Hello,

We sell building toys online and want an eight-legged walking robot kit, for ages ten and up, that customers build from bricks and steer from a phone. Plan on 20,000 kits a year. We'd sell it at €99, so the works cost should stay near €35.

The finished robot should walk forwards and backwards at 0.1 m/s or better, turn on the spot, climb a 10 degree ramp and clear objects 20 mm high under its body. It should stand on its feet with the power off. It will live on a bookshelf, so keep it within 260 x 220 x 150 mm, also while its legs move, and under 400 g.

It has to work with the 8 mm bricks our customers own: studs 4.8 mm across and 1.7 mm high, bricks 9.6 mm and plates 3.2 mm high, round holes of 4.9 mm, and cross-shaped shafts 4.7 mm across with 1.8 mm arms. Everything the customer builds should go together and come apart by hand.

We want 30 minutes of walking on a charge, charging from the USB micro-B leads we already pack, and two spare outlets for extra motors. Kits can sit in the warehouse for six months and must still start when the box is opened; dead-on-arrival sets are our main cause of returns. The boxed kit should survive a 1 m drop. The battery must be fit to post under UN 38.3, and a child must not reach it without a tool. EN 71-1 and EN 62115 apply.

The maker is a toy moulder. They mould one material per shot, and small sub-assemblies are put together by hand at a bench.

Regards

## Design

## What the legs must do

At 350 g the robot weighs 3.4 N. Walking asks little: an estimated 0.02 N m at each of two cranks on the level, and 0.03 N m on the 10 degree ramp. The hard case is a child holding a leg while the motor pushes, so that sizes the shafts and legs.

| Choice | Option | Result |
|---|---|---|
| Moving the legs | Two servos a leg | 16 servos at about €2 take €32 of the €35 |
| | **Cranks and linkages, two motors** | Chosen |
| Linkage | Jansen eight-bar | Two more moving links a leg, 16 in all |
| | **Klann six-bar** | Chosen |
| Arrangement | Two opposed pairs, one behind the other | 2 x 233 = 466 mm, against 260 |
| | **Four legs at each end of a long chassis, walking across its length** | 233 x 192 mm |
| Final gearing | 8:24 teeth, shafts 16 mm apart | The motor comes within 4.2 mm of the centre, where the battery's pedestal reaches 7.9 mm |
| | **8:40 teeth, 24 mm apart** | Chosen |

Each end has its own motor, so running them in opposite directions is meant to turn the robot on the spot.

## Leg sizes on an 8 mm grid

All link lengths are whole pitches, so plain holed beams serve. The crank is 16 mm, the rod 40 + 40, the lower rocker 24, the upper rocker 48, hip to knee 64, and the shin 48 mm from its bend to the foot.

A foot sweeps about 52 mm on the ground. Two crank pins, 180 degrees apart, take turns, which gives about 103 mm per crank turn. A linkage of half the size would give 0.07 m/s at the same crank speed and about 6 mm under the body, so it fails twice.

Two opposed legs share a crank pin and lie in one plane. One rod is a full 7.8 mm beam. The other steps sideways through a 3.9 mm beam, so both fit on the pin. Two full beams there would lengthen each leg group by 8 mm.

## From motor to foot

- A brushed FA-130 motor turns at 6,500 rpm on 9 V. Two 4:1 planetary stages and the 5:1 outer pair give 6,500 / 80 = 81 rpm at the crank.
- The motor unit gives 0.04 N m in steady work. Times 5 at 80% efficiency, that is 0.16 N m at the crank, against 0.03 needed.
- The driver limits current to 0.56 A, or 0.07 N m, so a held leg sees 0.28 N m at the crank.
- In mid-stride the foot moves about 0.026 m per radian: 0.28 / 0.026 = 11 N. I estimate that the shin yields at 14 N. Over a whole stride the foot averages 0.052 / π = 0.0165 m per radian, which gives 17 N, so the shin doesn't hold throughout.
- The same torque puts an estimated 29 MPa of shear in the cross axles; acetal yields at about 37.

Crankshafts are built up from cross axles and levers, so the customer can stack the legs between them. Round stops on the axles set the levers' depth. Each crank web is a pair of thin levers, and both sit on both axles.

The pinion is shut in between motor and wall, and its axle runs on into the wall, so it is supported on both sides. Its profile is shifted outward by 0.3 mm, which lessens the undercut of eight teeth.

## Pieces and how they are moulded

At 20,000 kits a year moulds pay, and shared pieces save tools. One 11-hole beam is both thigh and long rod, one 7-hole beam both upper rocker and knee rod, and one planet gear serves both stages.

| Pieces | Material | Process | What it asks of the shape |
|---|---|---|---|
| Bricks, plates, slopes | ABS | Injection moulding; slides for side holes | 1.2 mm roofs, hollow undersides |
| Beams, rockers, webs | ABS | Two-part tool | Holes and pockets drafted from both faces |
| Bushes | ABS | Split cavity, core from each end | Cross hole cored from both ends |
| Pins, axles | Acetal, springy and slippery on ABS | Split cavity; core pins in the hollow pins | Open bores, no trapped undercut |
| Wheel, planets | Acetal | Moulded | Teeth along the draw |
| Pinion, sun, ring, carriers | Nylon, to run on acetal | Moulded | Lead-ins on teeth that slide into mesh |
| Motor and battery cases, plugs | ABS | Moulded, slides where needed | Latch windows, drafted walls |
| Light pipe | Clear polycarbonate | Moulded separately, as shots are single-material | Flange at the parting |
| Port blades; plug contacts | Brass; phosphor bronze | Stamped, nickel plated | Flat strip; the contact's leg is bent |
| Pack pad | Foam | Die-cut | Flat outline |
| Controller | FR4 | Four-layer board | Clamped by two screw bosses |

## Power that survives the warehouse

Two lithium-polymer cells in parallel hold 3.7 V x 1.6 Ah = 5.9 Wh. Both motors in steady work take 0.7 A x 9 V = 6.3 W. At 85% conversion that is about 48 minutes. One cell would give 24, under the 30 asked.

The button drives a power switch that cuts off the motor drivers, ports and radio. Under 20 µA remains: 20 µA x 4,400 h = 88 mAh in six months, about 6% of the pack.

The pack is bought with its protection circuit, and a keyed plug connects it. It is taped into the tub between two fences and held down by foam, which also serves the drop. Two screws from below close the case.

The lid has four outlets: two for the legs and two spare. Four-core ribbons run down the battery's left end, pass beneath it and enter the motors from behind. No cable crosses a moving joint. The leads are bought with their grommets moulded on.

## Building it

At the bench, each gear is stacked into an open mesh on the upright motor. The stack goes into the nose, and the cover latches on after soldering. The battery brick is closed there too.

The customer gets 201 loose pieces, two motors and the battery brick:

1. Stack an end wall and push in its axles.
2. Add cranks, rods and legs layer by layer, then the inner wall and the wheel.
3. Push each pinion on its axle and that into its motor, press both motors on the deck and slide each leg group onto its motor's axle.
4. Press the rails and the plates between them on from below.
5. Add pedestal, battery and plugs.

For a new pack, pull off both plugs, lift off the battery brick and undo the two screws.

## Check against the brief

| Target | Verdict |
|---|---|
| 260 x 220 x 150 mm | Met: 234 x 192 x 134 mm at the widest and highest leg positions |
| Under 400 g | Met by estimate: about 350 g |
| 0.1 m/s | Met by calculation: 81 x 103 / 60 = 139 mm/s unloaded, about 130 walking, in either direction |
| 10 degree ramp | Torque met, 0.16 against 0.03 N m; grip of the ABS feet to be tested |
| 20 mm under the body | Met: about 30 mm at the lowest point of a step, less the pins' play |
| Steered from a phone | The board's supply allows for a radio; its module, firmware and phone app aren't in the model yet and have to be specified, then tested |
| Turns on the spot | Not shown: two separate drives allow it, but the feet must also skid sideways; turning rate and torque to be worked out, foot slip to be tested |
| Stands without power | Four feet carry it; whether gear friction holds the pose is to be tested |
| 8 mm brick system | Met in nominal sizes, except that the shafts' arms are 1.84 mm against 1.8; grip to be tested, also in customers' own cross holes, and the arms thinned if they bind |
| Built by hand | To be tested: pins should need an estimated 10 to 25 N in and 15 to 35 N out |
| 30 minutes | Met by calculation: about 48 |
| USB micro-B, two spare outlets | Provided; charging and motor outputs to be tested on a first board |
| Six months in store | Electronics met by calculation; the pack's self-discharge to be tested |
| 1 m drop, UN 38.3, EN 71-1, EN 62115 | To be tested |
| Battery behind a tool | Met: two screws |
| 20,000 a year | Not shown: 201 x 20,000 = 4.0 million loose mouldings a year; tool capacity to be planned |
| €35 | Not costed; bought parts, mouldings and bench time have to be added up. Two brushed motors, shared beams and a common planet gear serve it |

These are the weak spots, and the first two stay open:

- A foot jammed away from mid-stride can pass the shin's 14 N, most of all near the end of its stride. The driver's 0.56 A limit must come down or the shin be thickened, to suit the worst crank angle, with the leg's flex counted, as a rigid leg's force has no limit at the very end.
- The cross axles have little margin with a leg held. The stress at their sharp inner corners has to be worked out; if it is too high, they need a radius there, and the cross holes one to match.
- The body bobs by about 5 mm as the feet change over.
- Stud grip rests on 0.015 mm of interference, so the tools must hold 0.005 mm.
- At 450 mA a full charge takes about four hours.

design.py (build123d, millimetres) builds the pieces and their assembly, and ends with product, the parts list, where each made piece names the folder of its shop programs. Its other words: bodies: what moves as one, the first standing still; joins: how the copies of a body hold; joints: a tree, each at 0 in the pose drawn; flexible: thin and springy; loops: pins that close a linkage; couples: gears, screws, belts and cables; cables: drawn only; order: each copy with the way it comes from, and how far; show: about six seconds of the product at work; yearly: how many are made in a year; spec: the ratings, loads, sizes and flows of such a product; drives: what moves each axis; balances: it walks, flies, swims or balances. Part 1 of 2:

FILE: design.py
"""Eight-legged brick walker: two groups of four Klann legs on a studded chassis, each with its own gear motor."""

import math
from collections import defaultdict

from build123d import *


# Studded elements, to the sizes of the 8 mm brick system
PITCH = 8
PLAY = 0.2  # every element is this much under the grid
BRICK_H = 9.6
PLATE_H = 3.2
STUD_D = 4.8
STUD_H = 1.7
STUD_BORE = 2.8
CLUTCH = 0.015  # walls and tubes press this far into a stud, about 3 N a stud; brick tools hold 0.005
ROOF = 1.2
TUBE_BORE = 4.7
DRAFT = 0.5
TAPER = math.tan(math.radians(DRAFT))
LEAD_IN = 0.3
SLOPE_TOE = 1.6
HOLE_Z = 5.8
SLEEVE_D = 6.9  # the tube round a brick's pin hole

# Beams, pins and axles, to the sizes of the same system's pin hole and cross axle
HOLE_D = 4.9
RECESS_D = 6
RECESS_H = 0.8
BEAM_W = 7.2
BEAM_T = PITCH - PLAY
THIN_T = BEAM_T / 2
POCKET_W = 4.8
POCKET_R = 3.5
POCKET_H = 3
THIN_POCKET_H = 1.4
SHIN_BEND = 53.13  # the 3-4-5 triangle
CROSS_W = 1.8
GRIP = 0.04  # a shaft is this much thicker than a slit hole, or one that is pressed for good; a cross or flat carries the torque
SLIDING_GRIP = 0.01  # the same for the closed cross holes of bushes and wheels, which fingers move with 20 to 35 N, and of the motors' nylon sockets, which ease in room air
SHAFT_D = 4.7
PIN_BORE = 3.1
COLLAR_D = 5.8
LIP_D = 5.2
LIP_H = 0.5  # from the lip's crest to the pin's tip, a lead-in of 27 degrees
LIP_RELEASE = 35  # the slope of the lip's back, which closes the slit when the pin is pulled
SLIT_W = 1
SLIT_L, SHORT_SLIT_L = 6.5, 5.2
FRICTION_D = HOLE_D + 0.02
BUSH_D = BEAM_W
BUSH_WAIST = 6.6
BUSH_FLANGE = 1.4

# Linkage, measured from the crankshaft
CRANK_R = 2 * PITCH
LOWER_PIVOT = (5 * PITCH, -BRICK_H)
UPPER_PIVOT = (PITCH, 2 * BRICK_H + 2 * PLATE_H)
LOWER_ROCKER = 3 * PITCH
UPPER_ROCKER = 6 * PITCH
ROD_HALF = 5 * PITCH  # crank pin to elbow, and elbow to knee
HIP_TO_KNEE = 8 * PITCH
SHIN_SHORT = 2 * PITCH
SHIN_LONG = 6 * PITCH
CRANK_ANGLE = {"front": 182, "rear": 180}  # of each group's crank pin that lies toward -y

# Chassis
END_WALL_Y = 11.5 * PITCH
RAIL_X = 3 * PITCH

# Outer gears: 8 and 40 teeth, 5:1, as the 24 mm from motor to crankshaft ask
MODULE = 1
PINION_TEETH = 8
WHEEL_TEETH = 40
SHIFT = 0.3  # added to the pinion and taken from the wheel
BACKLASH = 0.1  # modules off each tooth
PINION_GRIP = 0.03  # on its axle, as moulded; the nylon is conditioned in damp air before packing, which leaves half of it
WHEEL_FACE = 3.8
WHEEL_RIM_D = 34
WHEEL_WEB = 1.6
MOTOR_X = MODULE * (PINION_TEETH + WHEEL_TEETH) / 2

# Gear motor: z runs back from the nose's face, y is up
MOTOR_L = 6 * PITCH - PLAY
MOTOR_R = 11.8
MOTOR_FLAT = 8  # the housing stands on its foot this far under the axis
MOTOR_AXIS_H = HOLE_Z + 2 * PLATE_H
MOTOR_WALL = 1.2
SHOULDER = [(8, 10.6), (10.3, 7.6)]
NOSE_DRAFT = 1
NOSE_FACE = PITCH
NOSE_L = 13
SPIGOT_L = 3
HEEL_H = 1.4  # the cover's rear wall drops this far into a step of the foot
COVER_EDGE = 0.6
RELIEF_D = LIP_D + LEAD_IN  # room for a pin's lip behind each hole of the nose
TONGUE_CORNER = (6.2, 4.6)
TONGUE_END = 18.3
LATCH_X, LATCH_Y, LATCH_W = 6.8, 8.4, 1.6
LATCH_FROM, LATCH_TO = 21.3, 24.3
LATCH_T = 1.2
LATCH_SLIT = 0.6  # frees the latch from its tongue, so that it is strained under 3%
BARB = 0.55
SHOULDER_ROOM = (7.6, 9.4)
LEAD_Y = 8.4  # the lead enters the rear wall this far over the axis
CORE_D = 1.2  # one of the ribbon's four cores

# Its two planetary stages, 16:1 in all, and its can motor
FINE_MODULE = 0.4
FINE_BACKLASH = 0.15
SUN_TEETH = 12  # the planets have as many
RING_TEETH = 3 * SUN_TEETH
STAGE_RATIO = 1 + RING_TEETH // SUN_TEETH
ORBIT_R = FINE_MODULE * SUN_TEETH
GEAR_FACE = 3
TOOTH_LEAD = 0.5  # chamfer on the ends of teeth that slide into mesh
END_PLAY = 0.1
DISC_D, DISC_T = 13.2, 1.2
OUTPUT_DISC_D = 16  # it screens the teeth from the nose's pin holes
PLANET_BORE = 2
HUB_D = 7.3
RING_R, KEY_W, JAW_L = 8.9, 10.8, 3
OUTPUT_DISC_Z = NOSE_FACE + END_PLAY
RING_Z = OUTPUT_DISC_Z + DISC_T + END_PLAY
SLOW_STAGE_Z = RING_Z
FAST_STAGE_Z = SLOW_STAGE_Z + GEAR_FACE + DISC_T + 2 * END_PLAY
RING_FLOOR_Z = FAST_STAGE_Z + GEAR_FACE + END_PLAY
CAN_D, CAN_FLATS, CAN_L = 20.1, 15.1, 25  # can and bosses of motor size FA-130
CAN_BOSS_D, CAN_BOSS_L = 6.15, 1.7
CAP_BOSS_D, CAP_BOSS_L = 10, 2.3
CAN_Z = RING_FLOOR_Z + CAN_BOSS_L + END_PLAY
ROTOR_SHAFT_D, ROTOR_FLAT = 2, 1.5
TAG_X, TAG_Z, TAG_W, TAG_H, TAG_T = 4, 23.5, 1.5, 1.4, 0.3  # the solder tags on top of its end cap
LOOP_Z, LOOP_R = 29, 3  # the two live cores turn back here, over the can
STOP_W, STOP_H, STOP_L = 7.4, 2.8, 1.5  # the head of the grommet that is moulded on the lead
GROMMET_W, GROMMET_H = 5.8, 1.8
STOP_Z = MOTOR_L - MOTOR_WALL - STOP_L

# Battery brick: x along it, z up from its underside
TUB_H = 2 * BRICK_H
LID_H = BRICK_H
CASE_WALL = 1.5
POST_X, POST_D = 27, 7.2
SCREW_D, SCREW_L, SCREW_HEAD_D, SCREW_HEAD_H = 2.2, 9.5, 4.2, 1.8
SCREW_CLEARANCE_D, SCREW_PILOT_D, SCREW_SEAT = 2.6, 1.7, 2.5
LID_BOSS_D = 4.6
SIDE_HOLE_X = 3.5 * PITCH  # a pin hole at each end of the lid's long sides
SIDE_HOLE_L = 6.8  # one sleeve passes 0.9 mm over the board at the pack's socket, whose leads are clipped to 0.6
TAB_L, TAB_T, TAB_DROP = 5, 1, 2
BOARD_L, BOARD_W, BOARD_T = 60.4, 27.4, 1.6
PACK_L, PACK_W, PACK_H = 44, 27, 13
PACK_X = -1.1  # leaves room for its lead at the plug's end
FENCE_W, FENCE_H = 10, 8
PAD_L, PAD_W, PAD_T, PAD_R, PAD_Y = 42, 19, 4, 2, -3
PACK_WIRE_D = 0.9  # AWG 24
PACK_PLUG = (26.6, 8.7)
XH_PITCH, XH_L, XH_W, XH_H, XH_MATED, XH_OFFSET = 2.5, 9.9, 5.75, 7, 9.8, 0.5  # JST XH, three pins
PORT_X, PORT_Y = 18, PITCH
CONTACT_PITCH = 2.8
BLADE_W, BLADE_T = 1.6, 0.4
BLADE_PROUD = STUD_H - PLAY  # the blades lie in grooves of the ridge, under its top and behind its flank
TAIL_W, TAIL_L, TAIL_HOLE_D = 0.8, 1.5, 1.1  # soldered in paste, the tails end inside the board
BLADE_FACE = PORT_X + BLADE_T / 2 - 2 * PITCH  # from the middle of a plug toward its lead, as is RIDGE_X
RIDGE_W = 1.5
RIDGE_X = BLADE_FACE + END_PLAY - RIDGE_W / 2
PORT_REACH = (PITCH + STUD_D) / 2  # the key's back and ends grip a plug as two studs would
PORT_KEY_W = 1.2
PRONG_Y, PRONG_L = 3.2, 2  # the key's prongs pass only the notch under a plug's lead
USB_X, USB_L, USB_W = -3.4, 7.5, 2.6  # USB micro-B receptacle
BUTTON_AT, BUTTON_D, BUTTON_TRAVEL = (4.5, 3.5), 2.5, 0.3
SWITCH_W, SWITCH_H, BUTTON_H = 4.5, 3, 9
LENS_AT, LENS_D = (4.5, -3.5), 3
LENS_SEAT, LED_ROOM = 3, 1.1

# Motor plug
PLUG_H = 2 * PLATE_H
CORE_Z = 4.4  # the cores leave the plug at this height
HOOD_L, HOOD_W = 5.5, 8
COMB_DRAFT = 1  # the comb's slots close on the cores by an eighth
NOTCH_W = 10.2  # under the lead, for a port's prongs or the hood of another plug

# Its contacts: a blade on top for the next plug, an eye for the core and a spring leg below
STRIP_T, STRIP_BEND_R = 0.2, 0.6
EYE_W, EYE_L, EYE_D = 2.2, 1.5, 0.7
LEG_W, LEG_Z = 1.2, 3.4
LEG = [(1.3, 15), (1.3, -20), (1, 45)]  # length and lean toward the lead: bow, nose and lead-in

UP = (Align.CENTER, Align.CENTER, Align.MIN)
DOWN = (Align.CENTER, Align.CENTER, Align.MAX)


def polar(radius, angle, origin=(0, 0)):
    return origin[0] + radius * math.cos(math.radians(angle)), origin[1] + radius * math.sin(math.radians(angle))


def heading(a, b):
    return math.degrees(math.atan2(b[1] - a[1], b[0] - a[0]))


def grid(nx, ny=1):
    """Points on the pitch, centred on the origin."""
    return [((i - (nx - 1) / 2) * PITCH, (j - (ny - 1) / 2) * PITCH) for i in range(nx) for j in range(ny)]


def span(modules):
    return modules * PITCH - PLAY


# ---------------------------------------------------------------- shared sections and features


def cross_section(diameter, arm):
    with BuildSketch() as section:
        Rectangle(2 * diameter, arm)
        Rectangle(arm, 2 * diameter)
        Circle(diameter / 2, mode=Mode.INTERSECT)
    return section.sketch


def cross_hole(ease=GRIP - SLIDING_GRIP):
    return cross_section(SHAFT_D - GRIP + ease, CROSS_W + ease)


def sprung_cross_hole(depth):
    """A drafted cross hole from z = 0 down, at its size half way, with the arm toward +x run out into a beam's window."""
    ease = depth * TAPER
    with BuildPart() as tool:
        with BuildSketch(downward(0)):
            add(cross_hole(ease))
            Rectangle(PITCH / 2, CROSS_W + ease, align=(Align.MAX, Align.CENTER))
        extrude(amount=depth, taper=DRAFT)
    return tool.part


def downward(z):
    """The plane at that height, looking down, with y kept."""
    return Plane((0, 0, z), x_dir=(-1, 0, 0), z_dir=(0, 0, -1))


def drafted_hole(diameter, depth, recess=0):
    """A cored hole that runs down from z = 0 and has its size at the bottom, with a pin's recess at its mouth if one is given."""
    with BuildPart() as tool:
        Cone(diameter / 2, diameter / 2 + depth * TAPER, depth, align=DOWN)
        if recess:
            Cone(recess / 2, recess / 2 + 2 * RECESS_H * TAPER, RECESS_H, align=DOWN)
    return tool.part


def pocket(depth):
    """The waisted relief between two holes of a beam, from z = 0 down."""
    with BuildPart() as tool:
        with BuildSketch(downward(0)):
            Rectangle(PITCH / 2, POCKET_W)
            with Locations(*grid(2)):
                Circle(POCKET_R, mode=Mode.SUBTRACT)
        extrude(amount=depth, taper=DRAFT)
    return tool.part


def stud(bore=0):
    with BuildPart() as part:
        Cylinder(STUD_D / 2, STUD_H, align=UP)
        chamfer(part.edges().sort_by(Axis.Z)[-1], LEAD_IN)
        if bore:
            Cylinder(bore / 2, STUD_H, align=UP, mode=Mode.SUBTRACT)
    return part.part


def stud_room(nx, ny, depth):
    """The hollow under an element, whose walls and tubes (pins, if it is one stud wide) grip the studs below."""
    reach = STUD_D / 2 - CLUTCH
    draft = DRAFT if depth > PLATE_H else 0
    with BuildPart() as room:
        with BuildSketch():
            Rectangle((nx - 1) * PITCH + 2 * reach, (ny - 1) * PITCH + 2 * reach)
        extrude(amount=depth, taper=draft)
        outer, flare = (PITCH / 2 if ny == 1 else PITCH / math.sqrt(2)) - reach, depth * TAPER
        with Locations(*grid(nx - 1, max(ny - 1, 1))):
            if draft:
                Cone(outer, outer + flare, depth, align=UP, mode=Mode.SUBTRACT)
            else:
                Cylinder(outer, depth, align=UP, mode=Mode.SUBTRACT)
            if ny == 1 and draft:  # a web ties each pin to the walls
                Wedge(ROOF, depth, PITCH, -flare, 0, ROOF + flare, PITCH, rotation=(90, 0, 0), align=(Align.CENTER, Align.MIN, Align.CENTER), mode=Mode.SUBTRACT)
            elif draft:
                Cone(TUBE_BORE / 2, TUBE_BORE / 2 - flare, depth, align=UP)
            elif ny > 1:
                Cylinder(TUBE_BORE / 2, depth, align=UP)
    return room.part


def tooth_section(module, teeth, shift=0, tip=1, root=1.25, thinner=BACKLASH):
    """A 20 degree involute wheel with a tooth on +x; tip, root and thinner are in modules."""
    pressure = math.radians(20)
    pitch_r = module * teeth / 2
    base_r, tip_r, root_r = pitch_r * math.cos(pressure), pitch_r + module * (tip + shift), pitch_r - module * (root - shift)
    start_r = max(base_r, root_r)

    def half_angle(radius):
        roll = math.acos(min(base_r / radius, 1))
        return math.degrees((math.pi / 2 + 2 * shift * math.tan(pressure) - thinner) / teeth + math.tan(pressure) - pressure - math.tan(roll) + roll)

    step, foot = 360 / teeth, half_angle(start_r)
    with BuildSketch() as section:
        with BuildLine():
            for middle in (k * step for k in range(teeth)):
                for way in (-1, 1):
                    ThreePointArc(*(polar(r, middle + way * half_angle(r)) for r in (start_r, (start_r + tip_r) / 2, tip_r)))
                    if root_r < start_r:
                        Line(polar(root_r, middle + way * foot), polar(start_r, middle + way * foot))
                ThreePointArc(*(polar(tip_r, middle + way * half_angle(tip_r)) for way in (-1, 0, 1)))
                ThreePointArc(*(polar(root_r, middle + angle) for angle in (foot, step / 2, step - foot)))
        make_face()
    return section.sketch


def chamfered_gear(teeth, face, ends=(0, -1)):
    """That section from z = 0 up, with a lead-in on its teeth at the lower (0) and the upper (-1) end."""
    with BuildPart() as part:
        Cylinder(teeth.bounding_box().max.X + END_PLAY, face, align=UP)
        rims = part.edges().filter_by(GeomType.CIRCLE).sort_by(Axis.Z)
        chamfer([rims[end] for end in ends], TOOTH_LEAD + END_PLAY)
        extrude(teeth, amount=face, mode=Mode.INTERSECT)
    return part.part


# ---------------------------------------------------------------- bricks and plates


def brick(nx, ny, height):
    with BuildPart() as part:
        with BuildSketch():
            Rectangle(span(nx), span(ny))
        extrude(amount=height, taper=DRAFT)
        add(stud_room(nx, ny, height - ROOF), mode=Mode.SUBTRACT)
        with Locations(*[(x, y, height) for x, y in grid(nx, ny)]):
            add(stud())
    return part.part


def holed_brick(length):
    """One stud wide, with a pin hole between each two studs."""
    holes = [(x, HOLE_Z) for x, _ in grid(length - 1)]
    with BuildPart() as part:
        with BuildSketch():
            Rectangle(span(length), span(1))
        extrude(amount=BRICK_H, taper=DRAFT)
        add(stud_room(length, 1, BRICK_H - ROOF), mode=Mode.SUBTRACT)
        with BuildSketch(Plane.XZ):  # sleeves, hung from the roof
            with Locations(*holes):
                Circle(SLEEVE_D / 2)
                Trapezoid(SLEEVE_D + 0.1, BRICK_H - HOLE_Z - ROOF / 2, 89, rotation=180, align=(Align.CENTER, Align.MAX))
        extrude(amount=STUD_D / 2 + 0.1, both=True)
        for face in (Plane.XZ, Plane.XZ.rotated((0, 0, 180))):
            with Locations(face.offset(span(1) / 2)), Locations(*holes):
                add(drafted_hole(HOLE_D, span(1) / 2, RECESS_D), mode=Mode.SUBTRACT)
        with Locations(*[(x, y, BRICK_H) for x, y in grid(length)]):
            add(stud(STUD_BORE))
    return part.part


def make_cross_member():
    return holed_brick(12)


def make_tower_brick():
    return holed_brick(4)


def make_bearing_brick():
    return holed_brick(2)


def make_filler_brick():
    return brick(2, 1, BRICK_H)


def make_pedestal_brick():
    return brick(6, 2, BRICK_H)


def make_tower_plate():
    return brick(4, 1, PLATE_H)


def make_end_plate():
    return brick(8, 1, PLATE_H)


def make_short_plate():
    return brick(6, 2, PLATE_H)


def make_lower_rail():
    return brick(8, 2, PLATE_H)


def make_upper_rail():
    return brick(12, 2, PLATE_H)


def make_deck():
    return brick(8, 6, PLATE_H)


def slope_flank(inset):
    """The side view of the slope, or of its hollow: high at -x, falling to a low toe at +x."""
    half, top = span(2) / 2 - inset, 2 * BRICK_H - (ROOF if inset else 0)
    with BuildSketch(Plane.XZ) as flank:
        Polygon((-PITCH, 0), (PITCH, 0), (PITCH, SLOPE_TOE), (half, SLOPE_TOE + inset / 3), (-inset, top), (-PITCH, top), align=None)
    return flank.sketch


def slope_hollow():
    with BuildPart() as hollow:
        add(stud_room(2, 1, 2 * BRICK_H - ROOF))
        extrude(slope_flank(CASE_WALL), amount=PITCH, both=True, mode=Mode.INTERSECT)
    return hollow.part


def make_slope():
    with BuildPart() as part:
        with BuildSketch():
            Rectangle(span(2), span(1))
        extrude(amount=2 * BRICK_H, taper=DRAFT)
        extrude(slope_flank(0), amount=PITCH, both=True, mode=Mode.INTERSECT)
        add(slope_hollow(), mode=Mode.SUBTRACT)
        with Locations((-PITCH / 2, 0, 2 * BRICK_H)):
            add(stud())
    return part.part


# ---------------------------------------------------------------- beams


def beam(arms, thickness, crosses=False):
    """Arms of (pitches, angle) from a hole at the origin. With crosses, both end holes take axles and open into a window that lets them spring."""
    holes, pockets, windows, ends = [(0, 0)], [], [], []
    for pitches, angle in arms:
        holes += [polar(k * PITCH, angle) for k in range(1, pitches + 1)]
        pockets += [Location(polar((k + 0.5) * PITCH, angle), angle) for k in range(pitches)]
        if crosses:
            ends.append((holes.pop(), angle + 180))
            windows.append(pockets.pop())
    if crosses and len(arms) == 1:
        ends.append((holes.pop(0), 0))
        windows.append(pockets.pop(0))
    with BuildPart() as part:
        with BuildSketch():
            for pitches, angle in arms:
                with Locations(polar(pitches * PITCH / 2, angle)):
                    SlotCenterToCenter(pitches * PITCH, BEAM_W, rotation=angle)
        extrude(amount=thickness / 2, taper=DRAFT)
        with Locations((0, 0, thickness / 2)):
            with Locations(*holes):
                add(drafted_hole(HOLE_D, thickness / 2, RECESS_D), mode=Mode.SUBTRACT)
            for places, depth in ((pockets, POCKET_H if thickness == BEAM_T else THIN_POCKET_H), (windows, thickness / 2)):
                if places:
                    with Locations(*places):
                        add(pocket(depth), mode=Mode.SUBTRACT)
            if crosses:
                with Locations(*[Location(centre, angle) for centre, angle in ends]):
                    add(sprung_cross_hole(thickness / 2), mode=Mode.SUBTRACT)
        mirror(about=Plane.XY)
    return part.part


def make_long_beam():
    return beam([(10, 0)], BEAM_T)


def make_short_beam():
    return beam([(6, 0)], BEAM_T)


def make_crank_rod():
    return beam([(6, 0)], THIN_T)


def make_shin():
    return beam([(SHIN_LONG // PITCH, 0), (SHIN_SHORT // PITCH, 180 - SHIN_BEND)], BEAM_T, crosses=True)


def make_lower_rocker():
    return beam([(LOWER_ROCKER // PITCH, 0)], THIN_T, crosses=True)


def make_crank_web():
    return beam([(CRANK_R // PITCH, 0)], THIN_T, crosses=True)


def make_middle_web():
    return beam([(2 * CRANK_R // PITCH, 0)], THIN_T, crosses=True)


# ---------------------------------------------------------------- pins, axles and bushes


def pin_end(length, diameter):
    """From the middle of the collar along +z: a hollow journal with a lip for the far recess of a hole, sloped on both sides."""
    crest = length - LIP_H
    foot = crest - (LIP_D - diameter) / 2 / math.tan(math.radians(LIP_RELEASE))
    with BuildPart() as part:
        with BuildSketch(Plane.XZ):
            Polygon((PIN_BORE / 2, 0), (COLLAR_D / 2, 0), (COLLAR_D / 2, RECESS_H), (diameter / 2, RECESS_H), (diameter / 2, foot), (LIP_D / 2, crest), (SHAFT_D / 2, length), (PIN_BORE / 2, length), align=None)
        revolve(axis=Axis.Z)
        with BuildSketch(Plane.XY.offset(foot - END_PLAY)):  # the lip is oval, so that it passes the hole when the slit closes
            Circle(COLLAR_D)
            SlotOverall(LIP_D + END_PLAY, HOLE_D - END_PLAY, mode=Mode.SUBTRACT)
        extrude(amount=length, mode=Mode.SUBTRACT)
    return part.part


def slit(z, length=SLIT_L):
    """The slit in a pin's end at that height. Each half bends 0.15 mm, which strains it 1.2% (2% in the short pin): a pin goes in with 10 to 25 N and comes out with 15 to 35."""
    with BuildPart() as tool:
        with BuildSketch(Plane.XZ), Locations((0, z)):
            SlotOverall(2 * length, SLIT_W, rotation=90)
        extrude(amount=COLLAR_D, both=True)
    return tool.part


def double_pin(diameter, short=span(2) / 2, slit_length=SLIT_L):
    with BuildPart() as part:
        add(pin_end(span(2) / 2, diameter))
        add(pin_end(short, diameter), rotation=(180, 0, 0))
        add([slit(span(2) / 2, slit_length), slit(-short, slit_length)], mode=Mode.SUBTRACT)
    return part.part


def make_free_pin():
    return double_pin(SHAFT_D)


def make_friction_pin():
    return double_pin(FRICTION_D)


def make_short_pin():
    return double_pin(SHAFT_D, THIN_T + PLAY / 2, SHORT_SLIT_L)


def axle(length):
    """A cross axle from z = 0 down, with a lead-in at both ends."""
    with BuildPart() as part:
        Cylinder(SHAFT_D / 2, length, align=DOWN)
        chamfer(part.edges().filter_by(GeomType.CIRCLE), 0.5)
        extrude(cross_section(2 * SHAFT_D, CROSS_W + GRIP), amount=-length, mode=Mode.INTERSECT)
    return part.part


def axle_pin(diameter):
    with BuildPart() as part:
        add(pin_end(span(2) / 2, diameter))
        add(slit(span(2) / 2), mode=Mode.SUBTRACT)
        Cylinder(PIN_BORE / 2, ROOF, align=UP)
        with Locations((0, 0, RECESS_H)):
            add(axle(span(2) / 2 + RECESS_H))
    return part.part


def make_free_axle_pin():
    return axle_pin(SHAFT_D)


def make_friction_axle_pin():
    return axle_pin(FRICTION_D)


def stopped_axle(length, both=True):
    """A round stop lies one beam's thickness from the lower end, or from both: it passes a pin hole and seats on a web or wheel."""
    with BuildPart() as part:
        add(axle(length))
        with Locations((0, 0, BEAM_T - length)):
            Cylinder(SHAFT_D / 2, RECESS_H, align=UP)
        if both:
            with Locations((0, 0, -BEAM_T)):
                Cylinder(SHAFT_D / 2, RECESS_H, align=DOWN)
    return part.part


def make_stub_axle():
    return stopped_axle(span(2), both=False)


def make_crank_pin():
    return stopped_axle(span(3.5))


def make_drive_axle():
    return stopped_axle(span(3))


def make_axle():
    return axle(span(3))


def make_pivot_axle():
    with BuildPart() as part:
        add(axle(span(8)))
        Cylinder(COLLAR_D / 2, RECESS_H, align=DOWN)
        Cylinder(PIN_BORE / 2, 0.1, align=DOWN, mode=Mode.SUBTRACT)
    return part.part


def make_bush():
    with BuildPart() as part:
        Cylinder(BUSH_WAIST / 2, BEAM_T)
        with Locations(*[(0, 0, way * (BEAM_T - BUSH_FLANGE) / 2) for way in (-1, 1)]):
            Cylinder(BUSH_D / 2, BUSH_FLANGE)
        extrude(cross_hole(), amount=BEAM_T, both=True, mode=Mode.SUBTRACT)
    return part.part


# ---------------------------------------------------------------- outer gears


def make_pinion():
    """Shut in between the motor's nose and the wall. Its cross hole grips the axle, and so keeps that in the motor and out of the legs' way."""
    with BuildPart() as part:
        with Locations((0, 0, -BEAM_T / 2)):
            add(chamfered_gear(tooth_section(MODULE, PINION_TEETH, SHIFT, tip=0.85), BEAM_T))
        extrude(cross_hole(GRIP - PINION_GRIP), amount=BEAM_T, both=True, mode=Mode.SUBTRACT)
    return part.part


def make_wheel():
    with BuildPart() as part:
        extrude(tooth_section(MODULE, WHEEL_TEETH, -SHIFT), amount=WHEEL_FACE / 2, both=True)
        Cylinder(WHEEL_RIM_D / 2, WHEEL_FACE, mode=Mode.SUBTRACT)
        Cylinder(WHEEL_RIM_D / 2, WHEEL_WEB)
        with BuildSketch():  # four spokes
            Rectangle(WHEEL_RIM_D + 1, ROOF)
            Rectangle(ROOF, WHEEL_RIM_D + 1)
        extrude(amount=WHEEL_FACE / 2, both=True)
        with BuildSketch():
            Circle(BEAM_W / 2)
        extrude(amount=BEAM_T / 2, both=True, taper=DRAFT)
        with Locations(*[(x, y) for x, y in grid(4, 4) if abs(x) != abs(y)]):  # pin holes on the grid
            Hole(HOLE_D / 2)
        extrude(cross_hole(), amount=BEAM_T, both=True, mode=Mode.SUBTRACT)
    return part.part


# ---------------------------------------------------------------- gear motor


def housing_section(radius, shoulders=False):
    """Round, and flat where it is sunk into the foot."""
    with BuildSketch() as section:
        Circle(radius)
        if shoulders:
            Polygon((SHOULDER[1][0], 0), *SHOULDER[::-1], *[(-x, y) for x, y in SHOULDER], (-SHOULDER[1][0], 0), align=None)
        with Locations((0, -MOTOR_FLAT - HEEL_H - 0.5)):
            Rectangle(2 * radius, radius, align=(Align.CENTER, Align.MAX), mode=Mode.SUBTRACT)
    return section.sketch


def under_housing(play=0):
    """All that lies under the foot's top, which falls toward the rear for draft and ends in a step for the cover's heel."""
    step, heel = MOTOR_L - MOTOR_WALL - play, -MOTOR_FLAT - HEEL_H - play
    front, rear = -MOTOR_L, 2 * MOTOR_L
    with BuildPart() as room:
        with BuildSketch(Plane.ZY):
            Polygon((front, -MOTOR_FLAT), (front, -MOTOR_L), (rear, -MOTOR_L), (rear, heel), (step, heel), (step, -MOTOR_FLAT - (step - NOSE_L) * TAPER), (NOSE_L, -MOTOR_FLAT), align=None)
        extrude(amount=MOTOR_L, both=True)
    return room.part


def ring_body(play=0):
    """The ring gear's outside, with the key that lies in a channel of the foot."""
    with BuildPart() as part:
        with BuildSketch(downward(CAN_Z)):
            Circle(RING_R + play)
        extrude(amount=CAN_Z - RING_Z, taper=NOSE_DRAFT)
        with BuildSketch(downward(CAN_Z)):
            Rectangle(KEY_W + 2 * play, RING_R + END_PLAY / 2 + play, align=(Align.CENTER, Align.MAX))
        extrude(amount=CAN_Z - RING_Z, taper=NOSE_DRAFT)
    return part.part


def cover_body():
    with BuildPart() as part:
        extrude(Plane.XY.offset(NOSE_L) * housing_section(MOTOR_R, shoulders=True), amount=MOTOR_L - NOSE_L, taper=DRAFT)
        chamfer(part.edges().group_by(Axis.Z)[-1].filter_by(lambda edge: edge.center().Y > -MOTOR_FLAT), COVER_EDGE)
    return part.part


def tongue_rooms(play=0):
    """The two upper corners where the nose's tongues lie in notches of the cover."""
    with BuildPart() as part:
        with BuildSketch(Plane.XY.offset(NOSE_L)):
            with Locations(*[(side * (TONGUE_CORNER[0] + PITCH / 2), TONGUE_CORNER[1] + PITCH / 2) for side in (-1, 1)]):
                Rectangle(PITCH + 2 * play, PITCH + 2 * play)
        extrude(amount=TONGUE_END + play - NOSE_L, taper=DRAFT)
    return part.part


NOSE_HOLES = [(-PITCH, 0), (PITCH, 0), (0, PITCH)]


def nose_hollow():
    """The ring gear's seat and the channel that leads its key there, the room for the output disc, the hub's bearing and the reliefs for pins' lips."""
    with BuildPart() as hollow:
        with Locations((0, 0, NOSE_L + SPIGOT_L)):
            Cone(RING_R - LEAD_IN, RING_R + LEAD_IN + END_PLAY, 2 * LEAD_IN + END_PLAY, align=DOWN)
        split(bisect_by=Plane.ZX.offset(1 - MOTOR_FLAT))
        add(ring_body(END_PLAY))
        with BuildSketch(Plane.XY.offset(CAN_Z)):
            Rectangle(KEY_W + 2 * END_PLAY, RING_R + 1.5 * END_PLAY, align=(Align.CENTER, Align.MAX))
        extrude(amount=MOTOR_L, taper=-DRAFT)
        with Locations((0, 0, RING_Z)):
            add(drafted_hole(OUTPUT_DISC_D + 2 * PLAY, RING_Z - NOSE_FACE))
        with Locations((0, 0, NOSE_FACE)):
            add(drafted_hole(HUB_D + END_PLAY, NOSE_FACE))
        with Locations(*[(x, y, NOSE_L) for x, y in NOSE_HOLES]):
            add(drafted_hole(RELIEF_D, NOSE_L - BEAM_T + RECESS_H))
        with BuildSketch(Plane.XY.offset(NOSE_L)), Locations(*[Location(hole, heading((0, 0), hole)) for hole in NOSE_HOLES]):
            Rectangle(PITCH, RELIEF_D + PLAY)
        extrude(amount=SPIGOT_L, taper=-DRAFT)
    return hollow.part


def motor_foot():
    """A 2 x 6 plate under the nose, as long as the motor."""
    with BuildPart() as part:
        with BuildSketch(Plane.XZ.offset(MOTOR_FLAT)), Locations((0, MOTOR_L / 2)):
            Rectangle(span(2), MOTOR_L)
        extrude(amount=MOTOR_AXIS_H - MOTOR_FLAT, taper=DRAFT)
        add(under_housing(END_PLAY), mode=Mode.INTERSECT)
        with Locations(Plane((0, -MOTOR_AXIS_H, MOTOR_L / 2), x_dir=(0, 0, 1), z_dir=(0, 1, 0))):
            add(stud_room(6, 2, STUD_H + END_PLAY), mode=Mode.SUBTRACT)
    return part.part


LATCH_OUTSIDE = TONGUE_CORNER[0] + LATCH_T
LATCH_ROOT = NOSE_L + SPIGOT_L


def make_motor_nose():
    """Nose and foot in one moulding. Its three holes take the system's pins, whose lips snap into the reliefs behind them."""
    root = LATCH_OUTSIDE - 0.1
    with BuildPart() as part:
        add(cover_body())
        add(tongue_rooms(), mode=Mode.INTERSECT)
        extrude(downward(NOSE_L) * housing_section(MOTOR_R), amount=NOSE_L, taper=NOSE_DRAFT)
        add(under_housing(), mode=Mode.SUBTRACT)
        add(motor_foot())
        extrude(Plane.XY.offset(NOSE_L) * housing_section(MOTOR_R - MOTOR_WALL - END_PLAY), amount=SPIGOT_L, taper=DRAFT)
        with BuildSketch(downward(TONGUE_END)):  # the tongues stand back round the latches
            for width, foot in ((2 * (LATCH_OUTSIDE + LATCH_SLIT), LATCH_Y - LATCH_W / 2 - LATCH_SLIT), (2 * MOTOR_R, LATCH_Y + LATCH_W / 2)):
                with Locations((0, foot)):
                    Rectangle(width, MOTOR_R, align=(Align.CENTER, Align.MIN))
        extrude(amount=TONGUE_END - LATCH_ROOT, mode=Mode.SUBTRACT)
        with BuildSketch(Plane.XY.offset(LATCH_ROOT)), Locations((0, LATCH_Y)), GridLocations(2 * LATCH_OUTSIDE - LATCH_T, 0, 2, 1):
            Rectangle(LATCH_T, LATCH_W)
        extrude(amount=LATCH_TO - LATCH_ROOT, taper=DRAFT)
        with BuildSketch(Plane.XZ.offset(-LATCH_Y)):  # barbs, with a long lead-in
            Polygon((root, LATCH_FROM), (root + BARB + 0.1, LATCH_FROM), (root + BARB + 0.1, LATCH_FROM + 0.5), (root, LATCH_TO), align=None)
            mirror(about=Plane.YZ)
        extrude(amount=LATCH_W / 2 - 0.15, both=True)
        add(nose_hollow(), mode=Mode.SUBTRACT)
        with Locations(downward(0)), Locations(*NOSE_HOLES):
            add(drafted_hole(HOLE_D, BEAM_T - RECESS_H, RECESS_D), mode=Mode.SUBTRACT)
        with BuildSketch():  # pockets between the pin holes
            Circle(MOTOR_R - CASE_WALL)
            with Locations((0, -MOTOR_FLAT)):
                Rectangle(2 * MOTOR_R, MOTOR_R, align=(Align.CENTER, Align.MAX), mode=Mode.SUBTRACT)
            Rectangle(2 * MOTOR_R, BEAM_W, mode=Mode.SUBTRACT)
            Rectangle(BEAM_W, MOTOR_R, align=(Align.CENTER, Align.MIN), mode=Mode.SUBTRACT)
            Circle(HUB_D / 2 + MOTOR_WALL, mode=Mode.SUBTRACT)
        extrude(amount=NOSE_FACE - MOTOR_WALL, taper=NOSE_DRAFT, mode=Mode.SUBTRACT)
    return part.part


def window_room(side):
    """The latch window in the cover's shoulder."""
    with BuildPart() as part:
        with Locations((side * (LATCH_X + PITCH / 2), LATCH_Y - LATCH_W / 2 - PLAY, LATCH_FROM - PLAY)):
            Box(PITCH, PITCH / 2, LATCH_TO - LATCH_FROM + 2 * PLAY, align=(Align.CENTER, Align.MIN, Align.MIN))
    return part.part


def grommet_section(width, height):
    """Round the lead, which lies on the x axis, with little above it."""
    with BuildSketch() as section, Locations((0, CORE_D / 2 + PLAY)):
        RectangleRounded(width, height, 0.4, align=(Align.CENTER, Align.MAX))
    return section.sketch


def make_motor_cover():
    inside_end, seat = MOTOR_L - MOTOR_WALL, CAN_Z + CAN_L + PLAY
    with BuildPart() as part:
        add(cover_body())
        with BuildSketch(Plane.XY.offset(NOSE_L)):
            Circle(MOTOR_R - MOTOR_WALL)
            Rectangle(2 * SHOULDER_ROOM[0], SHOULDER_ROOM[1], align=(Align.CENTER, Align.MIN))
        extrude(amount=inside_end - NOSE_L, taper=DRAFT, mode=Mode.SUBTRACT)
        add(under_housing(), mode=Mode.SUBTRACT)
        with BuildSketch(downward(inside_end)):  # seat for the can motor's rear boss
            Circle(CAP_BOSS_D / 2 + MOTOR_WALL + END_PLAY)
        extrude(amount=inside_end - seat, taper=DRAFT)
        with Locations(downward(seat)):
            add(drafted_hole(CAP_BOSS_D + PLAY, inside_end - seat), mode=Mode.SUBTRACT)
            Cone(CAP_BOSS_D / 2, CAP_BOSS_D / 2 + END_PLAY + LEAD_IN, END_PLAY + LEAD_IN, align=DOWN, mode=Mode.SUBTRACT)
        add([tongue_rooms(END_PLAY), window_room(-1), window_room(1)], mode=Mode.SUBTRACT)
        with BuildSketch(Plane.XY.offset(inside_end)), Locations((0, LEAD_Y)):
            add(grommet_section(GROMMET_W - GRIP, GROMMET_H - GRIP))
        extrude(amount=MOTOR_WALL, mode=Mode.SUBTRACT)
    return part.part


def can_section(play=0):
    with BuildSketch() as section:
        Circle((CAN_D + play) / 2)
        Rectangle(2 * CAN_D, CAN_FLATS + play, mode=Mode.INTERSECT)
    return section.sketch


def make_ring_gear():
    """Common to both stages; its floor centres the can motor, and two jaws hold that by its flats."""
    with BuildPart() as part:
        add(ring_body())
        with BuildSketch(Plane.XY.offset(CAN_Z)):
            Circle(RING_R)
            Rectangle(KEY_W - 2, 2 * RING_R, mode=Mode.INTERSECT)
            add(can_section(PLAY), mode=Mode.SUBTRACT)
        extrude(amount=JAW_L, taper=DRAFT)
        gaps = tooth_section(FINE_MODULE, RING_TEETH, tip=1.15, root=0.6, thinner=-FINE_BACKLASH)
        extrude(Plane.XY.offset(RING_Z) * gaps, amount=RING_FLOOR_Z - RING_Z, mode=Mode.SUBTRACT)
        crests, bore = FINE_MODULE * (RING_TEETH / 2 - 0.6), (CAN_BOSS_D + END_PLAY) / 2
        with Locations((0, 0, RING_Z)):
            Cone(crests + TOOTH_LEAD, crests - END_PLAY, TOOTH_LEAD + END_PLAY, align=UP, mode=Mode.SUBTRACT)
        Cylinder(bore, 2 * CAN_Z, align=UP, mode=Mode.SUBTRACT)
        with Locations((0, 0, CAN_Z)):
            Cone(bore, bore + LEAD_IN, LEAD_IN, align=DOWN, mode=Mode.SUBTRACT)
    return part.part


def small_gear(face, ends=(0, -1)):
    return chamfered_gear(tooth_section(FINE_MODULE, SUN_TEETH, tip=0.9, thinner=FINE_BACKLASH), face, ends)


def make_sun():
    bore = (ROTOR_SHAFT_D - GRIP) / 2
    with BuildPart() as part:
        add(small_gear(GEAR_FACE, ends=[0]))
        with BuildSketch():
            Circle(bore)
            with Locations((ROTOR_FLAT, 0)):
                Rectangle(ROTOR_SHAFT_D, ROTOR_SHAFT_D, mode=Mode.SUBTRACT)
        extrude(amount=GEAR_FACE, mode=Mode.SUBTRACT)
        with Locations((0, 0, GEAR_FACE)):
            Cone(bore - END_PLAY, bore + LEAD_IN, LEAD_IN + END_PLAY, align=DOWN, mode=Mode.SUBTRACT)
    return part.part


def make_planet():
    with BuildPart() as part:
        add(small_gear(GEAR_FACE))
        Hole(PLANET_BORE / 2)
    return part.part


def carrier_disc(diameter):
    """A disc from z = 0 up, with three planet pins on it."""
    with BuildPart() as part:
        Cylinder(diameter / 2, DISC_T, align=UP)
        with Locations((0, 0, DISC_T)), PolarLocations(ORBIT_R, 3):
            Cylinder((PLANET_BORE - PLAY) / 2, GEAR_FACE, align=UP)
        chamfer(part.edges().group_by(Axis.Z)[-1], LEAD_IN)
    return part.part


def make_carrier():
    """Carries the first stage's planets, and is the second stage's sun."""
    with BuildPart() as part:
        add(carrier_disc(DISC_D))
        with Locations((0, 0, -GEAR_FACE - END_PLAY)):
            add(small_gear(GEAR_FACE + END_PLAY, ends=[0]))
    return part.part


def make_output_hub():
    """The second stage's carrier, with the socket for a cross axle."""
    with BuildPart() as part:
        with Locations((0, 0, OUTPUT_DISC_Z)):
            add(carrier_disc(OUTPUT_DISC_D))
        Cone(HUB_D / 2 - OUTPUT_DISC_Z * TAPER, HUB_D / 2, OUTPUT_DISC_Z, align=UP)
        chamfer(part.edges().group_by(Axis.Z)[0], LEAD_IN)
        extrude(cross_hole(), amount=PITCH - PLAY / 2, mode=Mode.SUBTRACT)
        Cone(SHAFT_D / 2 + LEAD_IN, SHAFT_D / 2 - LEAD_IN, 2 * LEAD_IN, align=UP, mode=Mode.SUBTRACT)
    return part.part


def make_can_motor():
    with BuildPart() as part:
        extrude(can_section(), amount=CAN_L)
        Cylinder(CAN_BOSS_D / 2, CAN_BOSS_L, align=DOWN)
        with Locations((0, 0, CAN_L)):
            Cylinder(CAP_BOSS_D / 2, CAP_BOSS_L, align=UP)
        with Locations(*[(side * TAG_X, CAN_FLATS / 2, TAG_Z) for side in (-1, 1)]):
            Box(TAG_W, TAG_H, TAG_T, align=(Align.CENTER, Align.MIN, Align.MIN))
        with Locations((0, 0, 1)):  # the room between its magnets
            Cylinder(CAN_FLATS / 2 - 0.8, CAN_L - 4, align=UP, mode=Mode.SUBTRACT)
        Hole((ROTOR_SHAFT_D + 0.06) / 2)
    return part.part


def make_rotor():
    with BuildPart() as part:
        with Locations((0, 0, FAST_STAGE_Z - CAN_Z)):
            Cylinder(ROTOR_SHAFT_D / 2, CAN_Z - FAST_STAGE_Z + CAN_L + CAP_BOSS_L, align=UP)
            chamfer(part.edges().filter_by(GeomType.CIRCLE), LEAD_IN)
            with Locations((ROTOR_FLAT, 0)):  # the flat that drives the sun
                Box(ROTOR_SHAFT_D, ROTOR_SHAFT_D, GEAR_FACE, align=UP, mode=Mode.SUBTRACT)
        with Locations((0, 0, 1 + END_PLAY)):  # thrust collar and commutator
            Cylinder(ROTOR_SHAFT_D, CAN_L - 4 - 2 * END_PLAY, align=UP)
        with BuildSketch(Plane.XY.offset(4)):  # three wound poles
            Circle(CAN_FLATS / 2 - 1.2)
            with PolarLocations(CAN_FLATS / 3, 3):
                Rectangle(CAN_FLATS / 3, 1.5, mode=Mode.SUBTRACT)
        extrude(amount=CAN_L / 2)
    return part.part


def make_lead_stop():
    with BuildPart() as part:
        extrude(grommet_section(STOP_W, STOP_H), amount=STOP_L)
        extrude(grommet_section(GROMMET_W, GROMMET_H), amount=STOP_L + MOTOR_WALL)
        with BuildSketch():
            SlotOverall(4 * CORE_D, CORE_D)
        extrude(amount=STOP_L + MOTOR_WALL, mode=Mode.SUBTRACT)
    return part.part


# ---------------------------------------------------------------- battery brick and plugs

POSTS = [(-POST_X, 0), (POST_X, 0)]
PORTS = [(side * PORT_X, row * PORT_Y) for side in (-1, 1) for row in (-1, 1)]
CONTACT_ROW = [(k - 1.5) * CONTACT_PITCH for k in range(4)]  # in a plug: ground, two motor leads, 9 V
CONTACTS = [(x, y + offset) for x, y in PORTS for offset in CONTACT_ROW]
ROOM_L, ROOM_W = span(8) - 2 * CASE_WALL, span(4) - 2 * CASE_WALL
OVER_BOARD = LID_H - BOARD_T  # from the board's top to the lid's


def tub_hollow():
    with BuildPart() as hollow:
        with BuildSketch(downward(TUB_H)):
            RectangleRounded(ROOM_L, ROOM_W, 0.5)
            with Locations(*POSTS):
                Circle(POST_D / 2, mode=Mode.SUBTRACT)
            with GridLocations(2 * POST_X + POST_D, 0, 2, 1):
                Rectangle(POST_D, POST_D, mode=Mode.SUBTRACT)
        extrude(amount=TUB_H - PLATE_H, taper=DRAFT)
        with BuildSketch(Plane.XY.offset(PLATE_H)), Locations((PACK_X, 0)), GridLocations(PACK_L + PLAY + ROOF, 0, 2, 1):  # a fence at each end of the cell pack
            Rectangle(ROOF, FENCE_W)
        extrude(amount=FENCE_H, taper=DRAFT, mode=Mode.SUBTRACT)
    return hollow.part


def make_battery_tub():
    with BuildPart() as part:
        with BuildSketch(downward(TUB_H)):
            RectangleRounded(span(8), span(4), 0.5)
        extrude(amount=TUB_H, taper=DRAFT)
        add([tub_hollow(), stud_room(8, 4, PLATE_H - ROOF)], mode=Mode.SUBTRACT)
        with GridLocations(6 * PITCH, 0, 2, 1):  # two tubes make way for the screws
            Cylinder(BEAM_W / 2, PLATE_H - ROOF, align=UP, mode=Mode.SUBTRACT)
        with Locations(downward(0)), Locations(*POSTS):
            add(drafted_hole(SCREW_HEAD_D + 0.4, TUB_H - SCREW_SEAT), mode=Mode.SUBTRACT)
        with Locations(*[(x, y, TUB_H) for x, y in POSTS]):
            add(drafted_hole(SCREW_CLEARANCE_D, SCREW_SEAT), mode=Mode.SUBTRACT)
    return part.part


PLUG_SEATS = [Location((math.copysign(2 * PITCH, x), y, LID_H), (0, 0, 0 if x > 0 else 180)) for x, y in PORTS]

def port_walls():
    """Ridge and key of one port, about the middle of its plug."""
    with BuildPart() as part:
        with BuildSketch() as walls:
            with Locations((PORT_REACH, 0)):
                Rectangle(PORT_KEY_W, 2 * PORT_REACH, align=(Align.MAX, Align.CENTER))
                with GridLocations(0, 2 * PRONG_Y, 1, 2):
                    Rectangle(PRONG_L, PORT_KEY_W, align=(Align.MIN, Align.CENTER))
            fillet([corner for corner in walls.vertices() if math.isclose(corner.X, PORT_REACH) and abs(corner.Y) < PRONG_Y + PORT_KEY_W], PORT_KEY_W / 2)
            with Locations((RIDGE_X, 0)):
                Rectangle(RIDGE_W, 2 * (PORT_REACH - PLAY))
        extrude(amount=STUD_H)
        chamfer(part.edges().group_by(Axis.Z)[-1], LEAD_IN)
    return part.part


def blade_ways():
    """One port's windows and the grooves in its ridge, with a funnel that finds each blade as the lid goes on."""
    with BuildPart() as tool:
        with BuildSketch(Plane.XY.offset(-ROOF + LEAD_IN)) as windows, Locations(*[(BLADE_FACE - BLADE_T - END_PLAY / 2, y) for y in CONTACT_ROW]):
            Rectangle(1, BLADE_W + PLAY, align=(Align.MIN, Align.CENTER))
        extrude(amount=ROOF + STUD_H)
        extrude(windows.sketch, amount=-LEAD_IN, taper=-45)
    return tool.part


def side_sleeves():
    """Behind the two pin holes of the -y side: a sleeve hung from the roof, room for the pin's lip, and a screen that shuts the case."""
    face, holes = Plane.XZ.offset(span(4) / 2), [(side * SIDE_HOLE_X, HOLE_Z) for side in (-1, 1)]
    with BuildPart() as part:
        with BuildSketch(face.offset(-RECESS_H - END_PLAY)), Locations(*holes):
            Circle(SLEEVE_D / 2)
            Trapezoid(SLEEVE_D + 0.1, LID_H - HOLE_Z - ROOF / 2, 89, rotation=180, align=(Align.CENTER, Align.MAX))
        extrude(amount=RECESS_H + END_PLAY - SIDE_HOLE_L)
        with BuildSketch(downward(LID_H - ROOF)), Locations((0, PITCH + (TAB_T + PLAY - span(4)) / 2)), GridLocations(2 * SIDE_HOLE_X, 0, 2, 1):
            Rectangle(SLEEVE_D, TAB_T)
        extrude(amount=LID_H - ROOF - HOLE_Z + HOLE_D / 2, taper=DRAFT)
    return part.part


def make_battery_lid():
    with BuildPart() as part:
        with BuildSketch():
            RectangleRounded(span(8), span(4), 0.5)
        extrude(amount=LID_H, taper=DRAFT)
        with BuildSketch():
            RectangleRounded(ROOM_L, ROOM_W, 0.5)
        extrude(amount=LID_H - ROOF, taper=DRAFT, mode=Mode.SUBTRACT)
        with PolarLocations(0, 2):
            add(side_sleeves())
        for face in (Plane.XZ, Plane.XZ.rotated((0, 0, 180))):
            with Locations(face.offset(span(4) / 2)), Locations((0, HOLE_Z)), GridLocations(2 * SIDE_HOLE_X, 0, 2, 1):
                add(drafted_hole(HOLE_D, SIDE_HOLE_L, RECESS_D), mode=Mode.SUBTRACT)
        with BuildSketch(downward(LID_H - ROOF)), Locations(*POSTS):  # screw bosses, which clamp the board
            Circle(LID_BOSS_D / 2)
        extrude(amount=OVER_BOARD - ROOF, taper=DRAFT)
        with Locations(downward(BOARD_T)), Locations(*POSTS):
            add(drafted_hole(SCREW_PILOT_D, OVER_BOARD - ROOF - 0.5), mode=Mode.SUBTRACT)
        with BuildSketch(downward(LID_H - ROOF)), GridLocations(0, ROOM_W - TAB_T, 1, 2):  # tabs that centre it in the tub
            Rectangle(TAB_L, TAB_T + 0.1)
        extrude(amount=LID_H - ROOF + TAB_DROP, taper=DRAFT)
        with BuildSketch(downward(LID_H - ROOF)), Locations((-LENS_AT[0], LENS_AT[1])):  # sleeve for the light pipe
            Circle(LENS_D / 2 + TAB_T)
        extrude(amount=LENS_SEAT - ROOF, taper=DRAFT)
        with Locations((*LENS_AT, LID_H)):
            Hole((LENS_D - GRIP) / 2, depth=LENS_SEAT)
        with Locations(*[(x, y, LID_H) for x, y in grid(4, 4) if max(abs(x), abs(y)) > PITCH]):
            add(stud())
        with Locations(*PLUG_SEATS):
            add(port_walls())
            add(blade_ways(), mode=Mode.SUBTRACT)
        with BuildSketch(Plane.XY.offset(LID_H - ROOF)):
            with Locations((USB_X, 0)):
                RectangleRounded(USB_W + 2 * PLAY, USB_L + 2 * PLAY, 0.6)
            with Locations(BUTTON_AT):
                Circle(BUTTON_D / 2 + 2 * PLAY)
        extrude(amount=ROOF, mode=Mode.SUBTRACT)
    return part.part


def make_lens():
    """A light pipe that stands astride the two LEDs and is held between board and lid; the lid's top is z = 0."""
    with BuildPart() as part:
        Cylinder(LENS_D / 2, LENS_SEAT, align=DOWN)
        with Locations((0, 0, -LENS_SEAT)):  # flange and stem
            Cylinder(LENS_D / 2 + 0.6, ROOF, align=DOWN)
            Cone(LENS_D / 2 - END_PLAY, LENS_D / 2, OVER_BOARD - LENS_SEAT - PLAY, align=DOWN)
        with BuildSketch(Plane.XY.offset(PLAY - OVER_BOARD)):
            Rectangle(LENS_D, LED_ROOM)
        extrude(amount=LED_ROOM, taper=DRAFT, mode=Mode.SUBTRACT)
    return part.part


def make_board():
    with BuildPart() as part:
        with BuildSketch():
            RectangleRounded(BOARD_L, BOARD_W, 1)
            with GridLocations(0, ROOM_W, 1, 2):  # room for the lid's tabs
                RectangleRounded(TAB_L + 2, 2 * TAB_T + 0.8, 1, mode=Mode.SUBTRACT)
            with Locations(*POSTS):
                Circle(SCREW_CLEARANCE_D / 2, mode=Mode.SUBTRACT)
            with Locations(*CONTACTS):
                Circle(TAIL_HOLE_D / 2, mode=Mode.SUBTRACT)
        extrude(amount=BOARD_T)
    return part.part


def both_sides(half):
    """An outline of (across, along, corner radius) from its half at +across."""
    return [*half, *[(-across, along, radius) for across, along, radius in half[::-1]]]


def rounded_outline(corners):
    with BuildSketch() as outline:
        Polygon(*[(x, y) for x, y, _ in corners], align=None)
        for x, y, radius in corners:
            fillet(outline.vertices().sort_by_distance((x, y))[0], radius)
    return outline.sketch


def blade_outline():
    """From the tail, which ends inside the board, over the shoulder that stands on it to the tip."""
    small = BLADE_T / 4
    return both_sides([(TAIL_W / 2, -TAIL_L, LEAD_IN), (TAIL_W / 2, 0, small), (BLADE_W / 2, 0, 2 * small), (BLADE_W / 2, OVER_BOARD + BLADE_PROUD, BLADE_T)])


def make_port_contact():
    """A flat blade across x; z = 0 is the board's top."""
    with BuildPart() as part:
        extrude(Plane.YZ * rounded_outline(blade_outline()), amount=BLADE_T / 2, both=True)
    return part.part


def make_cell_pack():
    with BuildPart() as part:
        Box(PACK_L, PACK_W, PACK_H, align=UP)
        fillet(part.edges().filter_by(Axis.X), 2)
    return part.part


def make_pack_pad():
    """Foam, as cut: squeezed by a quarter, it holds the cell pack down and off the board's solder joints, and gives as the cells swell."""
    with BuildPart() as part:
        with BuildSketch():
            RectangleRounded(PAD_L, PAD_W, PAD_R)
        extrude(amount=PAD_T)
    return part.part


def make_pack_socket():
    """Hangs under the board, whose underside is z = 0."""
    with BuildPart() as part:
        with Locations((XH_OFFSET, 0, 0)):
            Box(XH_W, XH_L, XH_H, align=DOWN)
        add(make_pack_plug(), mode=Mode.SUBTRACT)
    return part.part


def make_pack_plug():
    with BuildPart() as part:
        with Locations((XH_OFFSET, 0, -XH_MATED)):
            Box(XH_W - 1.6, XH_L - 1.8, XH_MATED - 2, align=UP)
            Box(XH_W - 1.6, XH_L, 0.8, align=UP)  # finger grips
    return part.part


def make_usb_socket():
    with BuildPart() as part:
        with BuildSketch():
            RectangleRounded(USB_W, USB_L, 0.6)
        extrude(amount=OVER_BOARD)
        with BuildSketch(Plane.XY.offset(OVER_BOARD)):  # mouth and tongue of USB micro-B
            RectangleRounded(1.85, 6.9, 0.4)
            with Locations((0.3, 0)):
                Rectangle(0.6, 5, mode=Mode.SUBTRACT)
        extrude(amount=-3.5, mode=Mode.SUBTRACT)
    return part.part


def make_switch():
    with BuildPart() as part:
        Box(SWITCH_W, SWITCH_W, SWITCH_H, align=UP)
        with Locations((0, 0, 1 - BUTTON_TRAVEL)):
            Cylinder(BUTTON_D / 2 + 0.45, 1 + BUTTON_TRAVEL, align=UP, mode=Mode.SUBTRACT)
            Cylinder(BUTTON_D / 2 + 0.05, SWITCH_H, align=UP, mode=Mode.SUBTRACT)
    return part.part


def make_button():
    with BuildPart() as part:
        with Locations((0, 0, 1)):
            Cylinder(BUTTON_D / 2, BUTTON_H - 1, align=UP)
            fillet(part.edges().sort_by(Axis.Z)[-1], LEAD_IN)
            Cylinder(BUTTON_D / 2 + 0.4, 1, align=UP)
    return part.part


def make_screw():
    with BuildPart() as part:
        Cylinder(SCREW_HEAD_D / 2, SCREW_HEAD_H, align=UP)
        fillet(part.edges().sort_by(Axis.Z)[-1], 0.8)
        extrude(Plane.XY.offset(SCREW_HEAD_H) * cross_section(2.2, 0.5), amount=-1.2, mode=Mode.SUBTRACT)
        Cylinder(SCREW_D / 2, SCREW_L, align=DOWN)
        chamfer(part.edges().sort_by(Axis.Z)[0], 0.9)
    return part.part


HOOD_Z = CORE_Z + CORE_D / 2 + PLAY


def comb_slots():
    """The cores leave the plug through a comb that grips them and takes a pull off the contacts; under it the wall is notched."""
    with BuildPart() as tool:
        with BuildSketch(), Locations((PITCH, 0)):
            Rectangle(PITCH / 2, NOTCH_W)
        extrude(amount=STUD_H + PLAY, taper=COMB_DRAFT)
        with BuildSketch(), Locations(*[(PITCH, y) for y in CONTACT_ROW]):
            Rectangle(PITCH / 2, CORE_D)
        extrude(amount=HOOD_Z, taper=COMB_DRAFT)
    return tool.part


def contact_groove():
    """The side view of a contact's groove in the plug: a lead-in, a land as narrow as the strip, which keeps that from rocking, and above it room for the next plug's leg."""
    back, mouth, top, wide = BLADE_FACE - STRIP_T, PLUG_H - ROOF, PLUG_H + STUD_H, BLADE_FACE + END_PLAY
    with BuildSketch(Plane.XZ) as groove:
        Polygon((back, mouth), (wide, mouth), (BLADE_FACE, mouth + LEAD_IN), (BLADE_FACE, PLUG_H), (wide, PLUG_H), (wide, top), (back, top), align=None)
    return groove.sketch


def make_plug():
    """Its lead leaves toward +x. Studs, frame and blades on top repeat the port, so that plugs stack."""
    reach, ridge = PORT_REACH - CLUTCH, RIDGE_X - RIDGE_W / 2
    with BuildPart() as part:
        with BuildSketch():
            Rectangle(span(2), span(2))
        extrude(amount=PLUG_H, taper=DRAFT)
        with BuildSketch():  # a rib behind the lid's studs grips them
            Rectangle(2 * reach, 2 * reach)
            with Locations(((STUD_D - PITCH) / 2 - CLUTCH, 0)):
                Rectangle(ROOF, span(2), align=(Align.MIN, Align.CENTER), mode=Mode.SUBTRACT)
        extrude(amount=PLUG_H - ROOF, taper=DRAFT, mode=Mode.SUBTRACT)
        chamfer([edge for mouth in part.faces().sort_by(Axis.Z)[0].inner_wires() for edge in mouth.edges()], LEAD_IN)
        with BuildSketch(Plane.XY.offset(PLUG_H)):  # the frame round the contacts
            with Locations(((ridge + PORT_REACH) / 2, 0)):
                RectangleRounded(PORT_REACH - ridge, 2 * PORT_REACH, 1.2)
            with Locations((ridge + RIDGE_W, 0)):
                RectangleRounded(PORT_REACH - PORT_KEY_W - ridge - RIDGE_W, 2 * (PORT_REACH - 1), LEAD_IN, align=(Align.MIN, Align.CENTER), mode=Mode.SUBTRACT)
        extrude(amount=STUD_H)
        chamfer(part.faces().sort_by(Axis.Z)[-1].outer_wire().edges(), LEAD_IN)
        with BuildSketch(Plane.XY.offset(HOOD_Z)), Locations((PORT_REACH - 2 * LEAD_IN, 0)):
            Rectangle(HOOD_L + 2 * LEAD_IN, HOOD_W, align=(Align.MIN, Align.CENTER))
        extrude(amount=PLUG_H + STUD_H - HOOD_Z, taper=DRAFT)
        add(comb_slots(), mode=Mode.SUBTRACT)
        with Locations(*[(-PITCH / 2, y, PLUG_H) for y, _ in grid(2)]):
            add(stud())
        with BuildSketch(Plane.XY.offset(PLUG_H - ROOF)), Locations(*[(BLADE_FACE - STRIP_T, y) for y in CONTACT_ROW]):  # each blade's edges are pressed into the grooves of a window
            Rectangle(ROOF, 1, align=(Align.MIN, Align.CENTER))
        extrude(amount=ROOF + STUD_H, mode=Mode.SUBTRACT)
        for y in CONTACT_ROW:
            extrude(Pos(0, y) * contact_groove(), amount=(BLADE_W - GRIP) / 2, both=True, mode=Mode.SUBTRACT)
    return part.part


def strip_line():
    """The (x, z) corners of a plug contact's middle line, from the blade's tip down."""
    corners = [(BLADE_FACE - STRIP_T / 2, PLUG_H + BLADE_PROUD), (BLADE_FACE - STRIP_T / 2, LEG_Z)]
    for length, lean in LEG:
        corners.append(polar(length, lean - 90, corners[-1]))
    return corners


def strip_outline(foot):
    """A plug contact's outline across y, with its leg straight down to that height."""
    shoulder, small = PLUG_H - ROOF, STRIP_T / 2
    eye = [(LEG_W / 2, shoulder - EYE_L, STRIP_T), (EYE_W / 2, shoulder - EYE_L, STRIP_T), (EYE_W / 2, shoulder, small), (BLADE_W / 2, shoulder, small)]
    return both_sides([(LEG_W / 2, foot, small), *eye, (BLADE_W / 2, PLUG_H + BLADE_PROUD, BLADE_T)])


def make_plug_contact():
    """As made: a port's blade bends its leg back by 0.2 mm, to 0.8 N and 0.3% of strain."""
    with BuildPart() as part:
        with BuildSketch(Plane.XZ):
            with BuildLine():
                FilletPolyline(*strip_line(), radius=STRIP_BEND_R + STRIP_T / 2)
            trace(line_width=STRIP_T)
        extrude(amount=EYE_W, both=True)
        with BuildSketch(Plane.YZ):
            add(rounded_outline(strip_outline(-1)))
            with Locations((0, CORE_Z)):
                Circle(EYE_D / 2, mode=Mode.SUBTRACT)
        extrude(amount=PITCH, mode=Mode.INTERSECT)
    return part.part


# ---------------------------------------------------------------- the linkage


def meet(a, reach_a, b, reach_b, side):
    """Where two links from a and b join: to the left of a-b for side 1, to the right for -1."""
    apart = math.dist(a, b)
    corner = math.degrees(math.acos((reach_a**2 + apart**2 - reach_b**2) / (2 * reach_a * apart)))
    return polar(reach_a, heading(a, b) + side * corner, a)
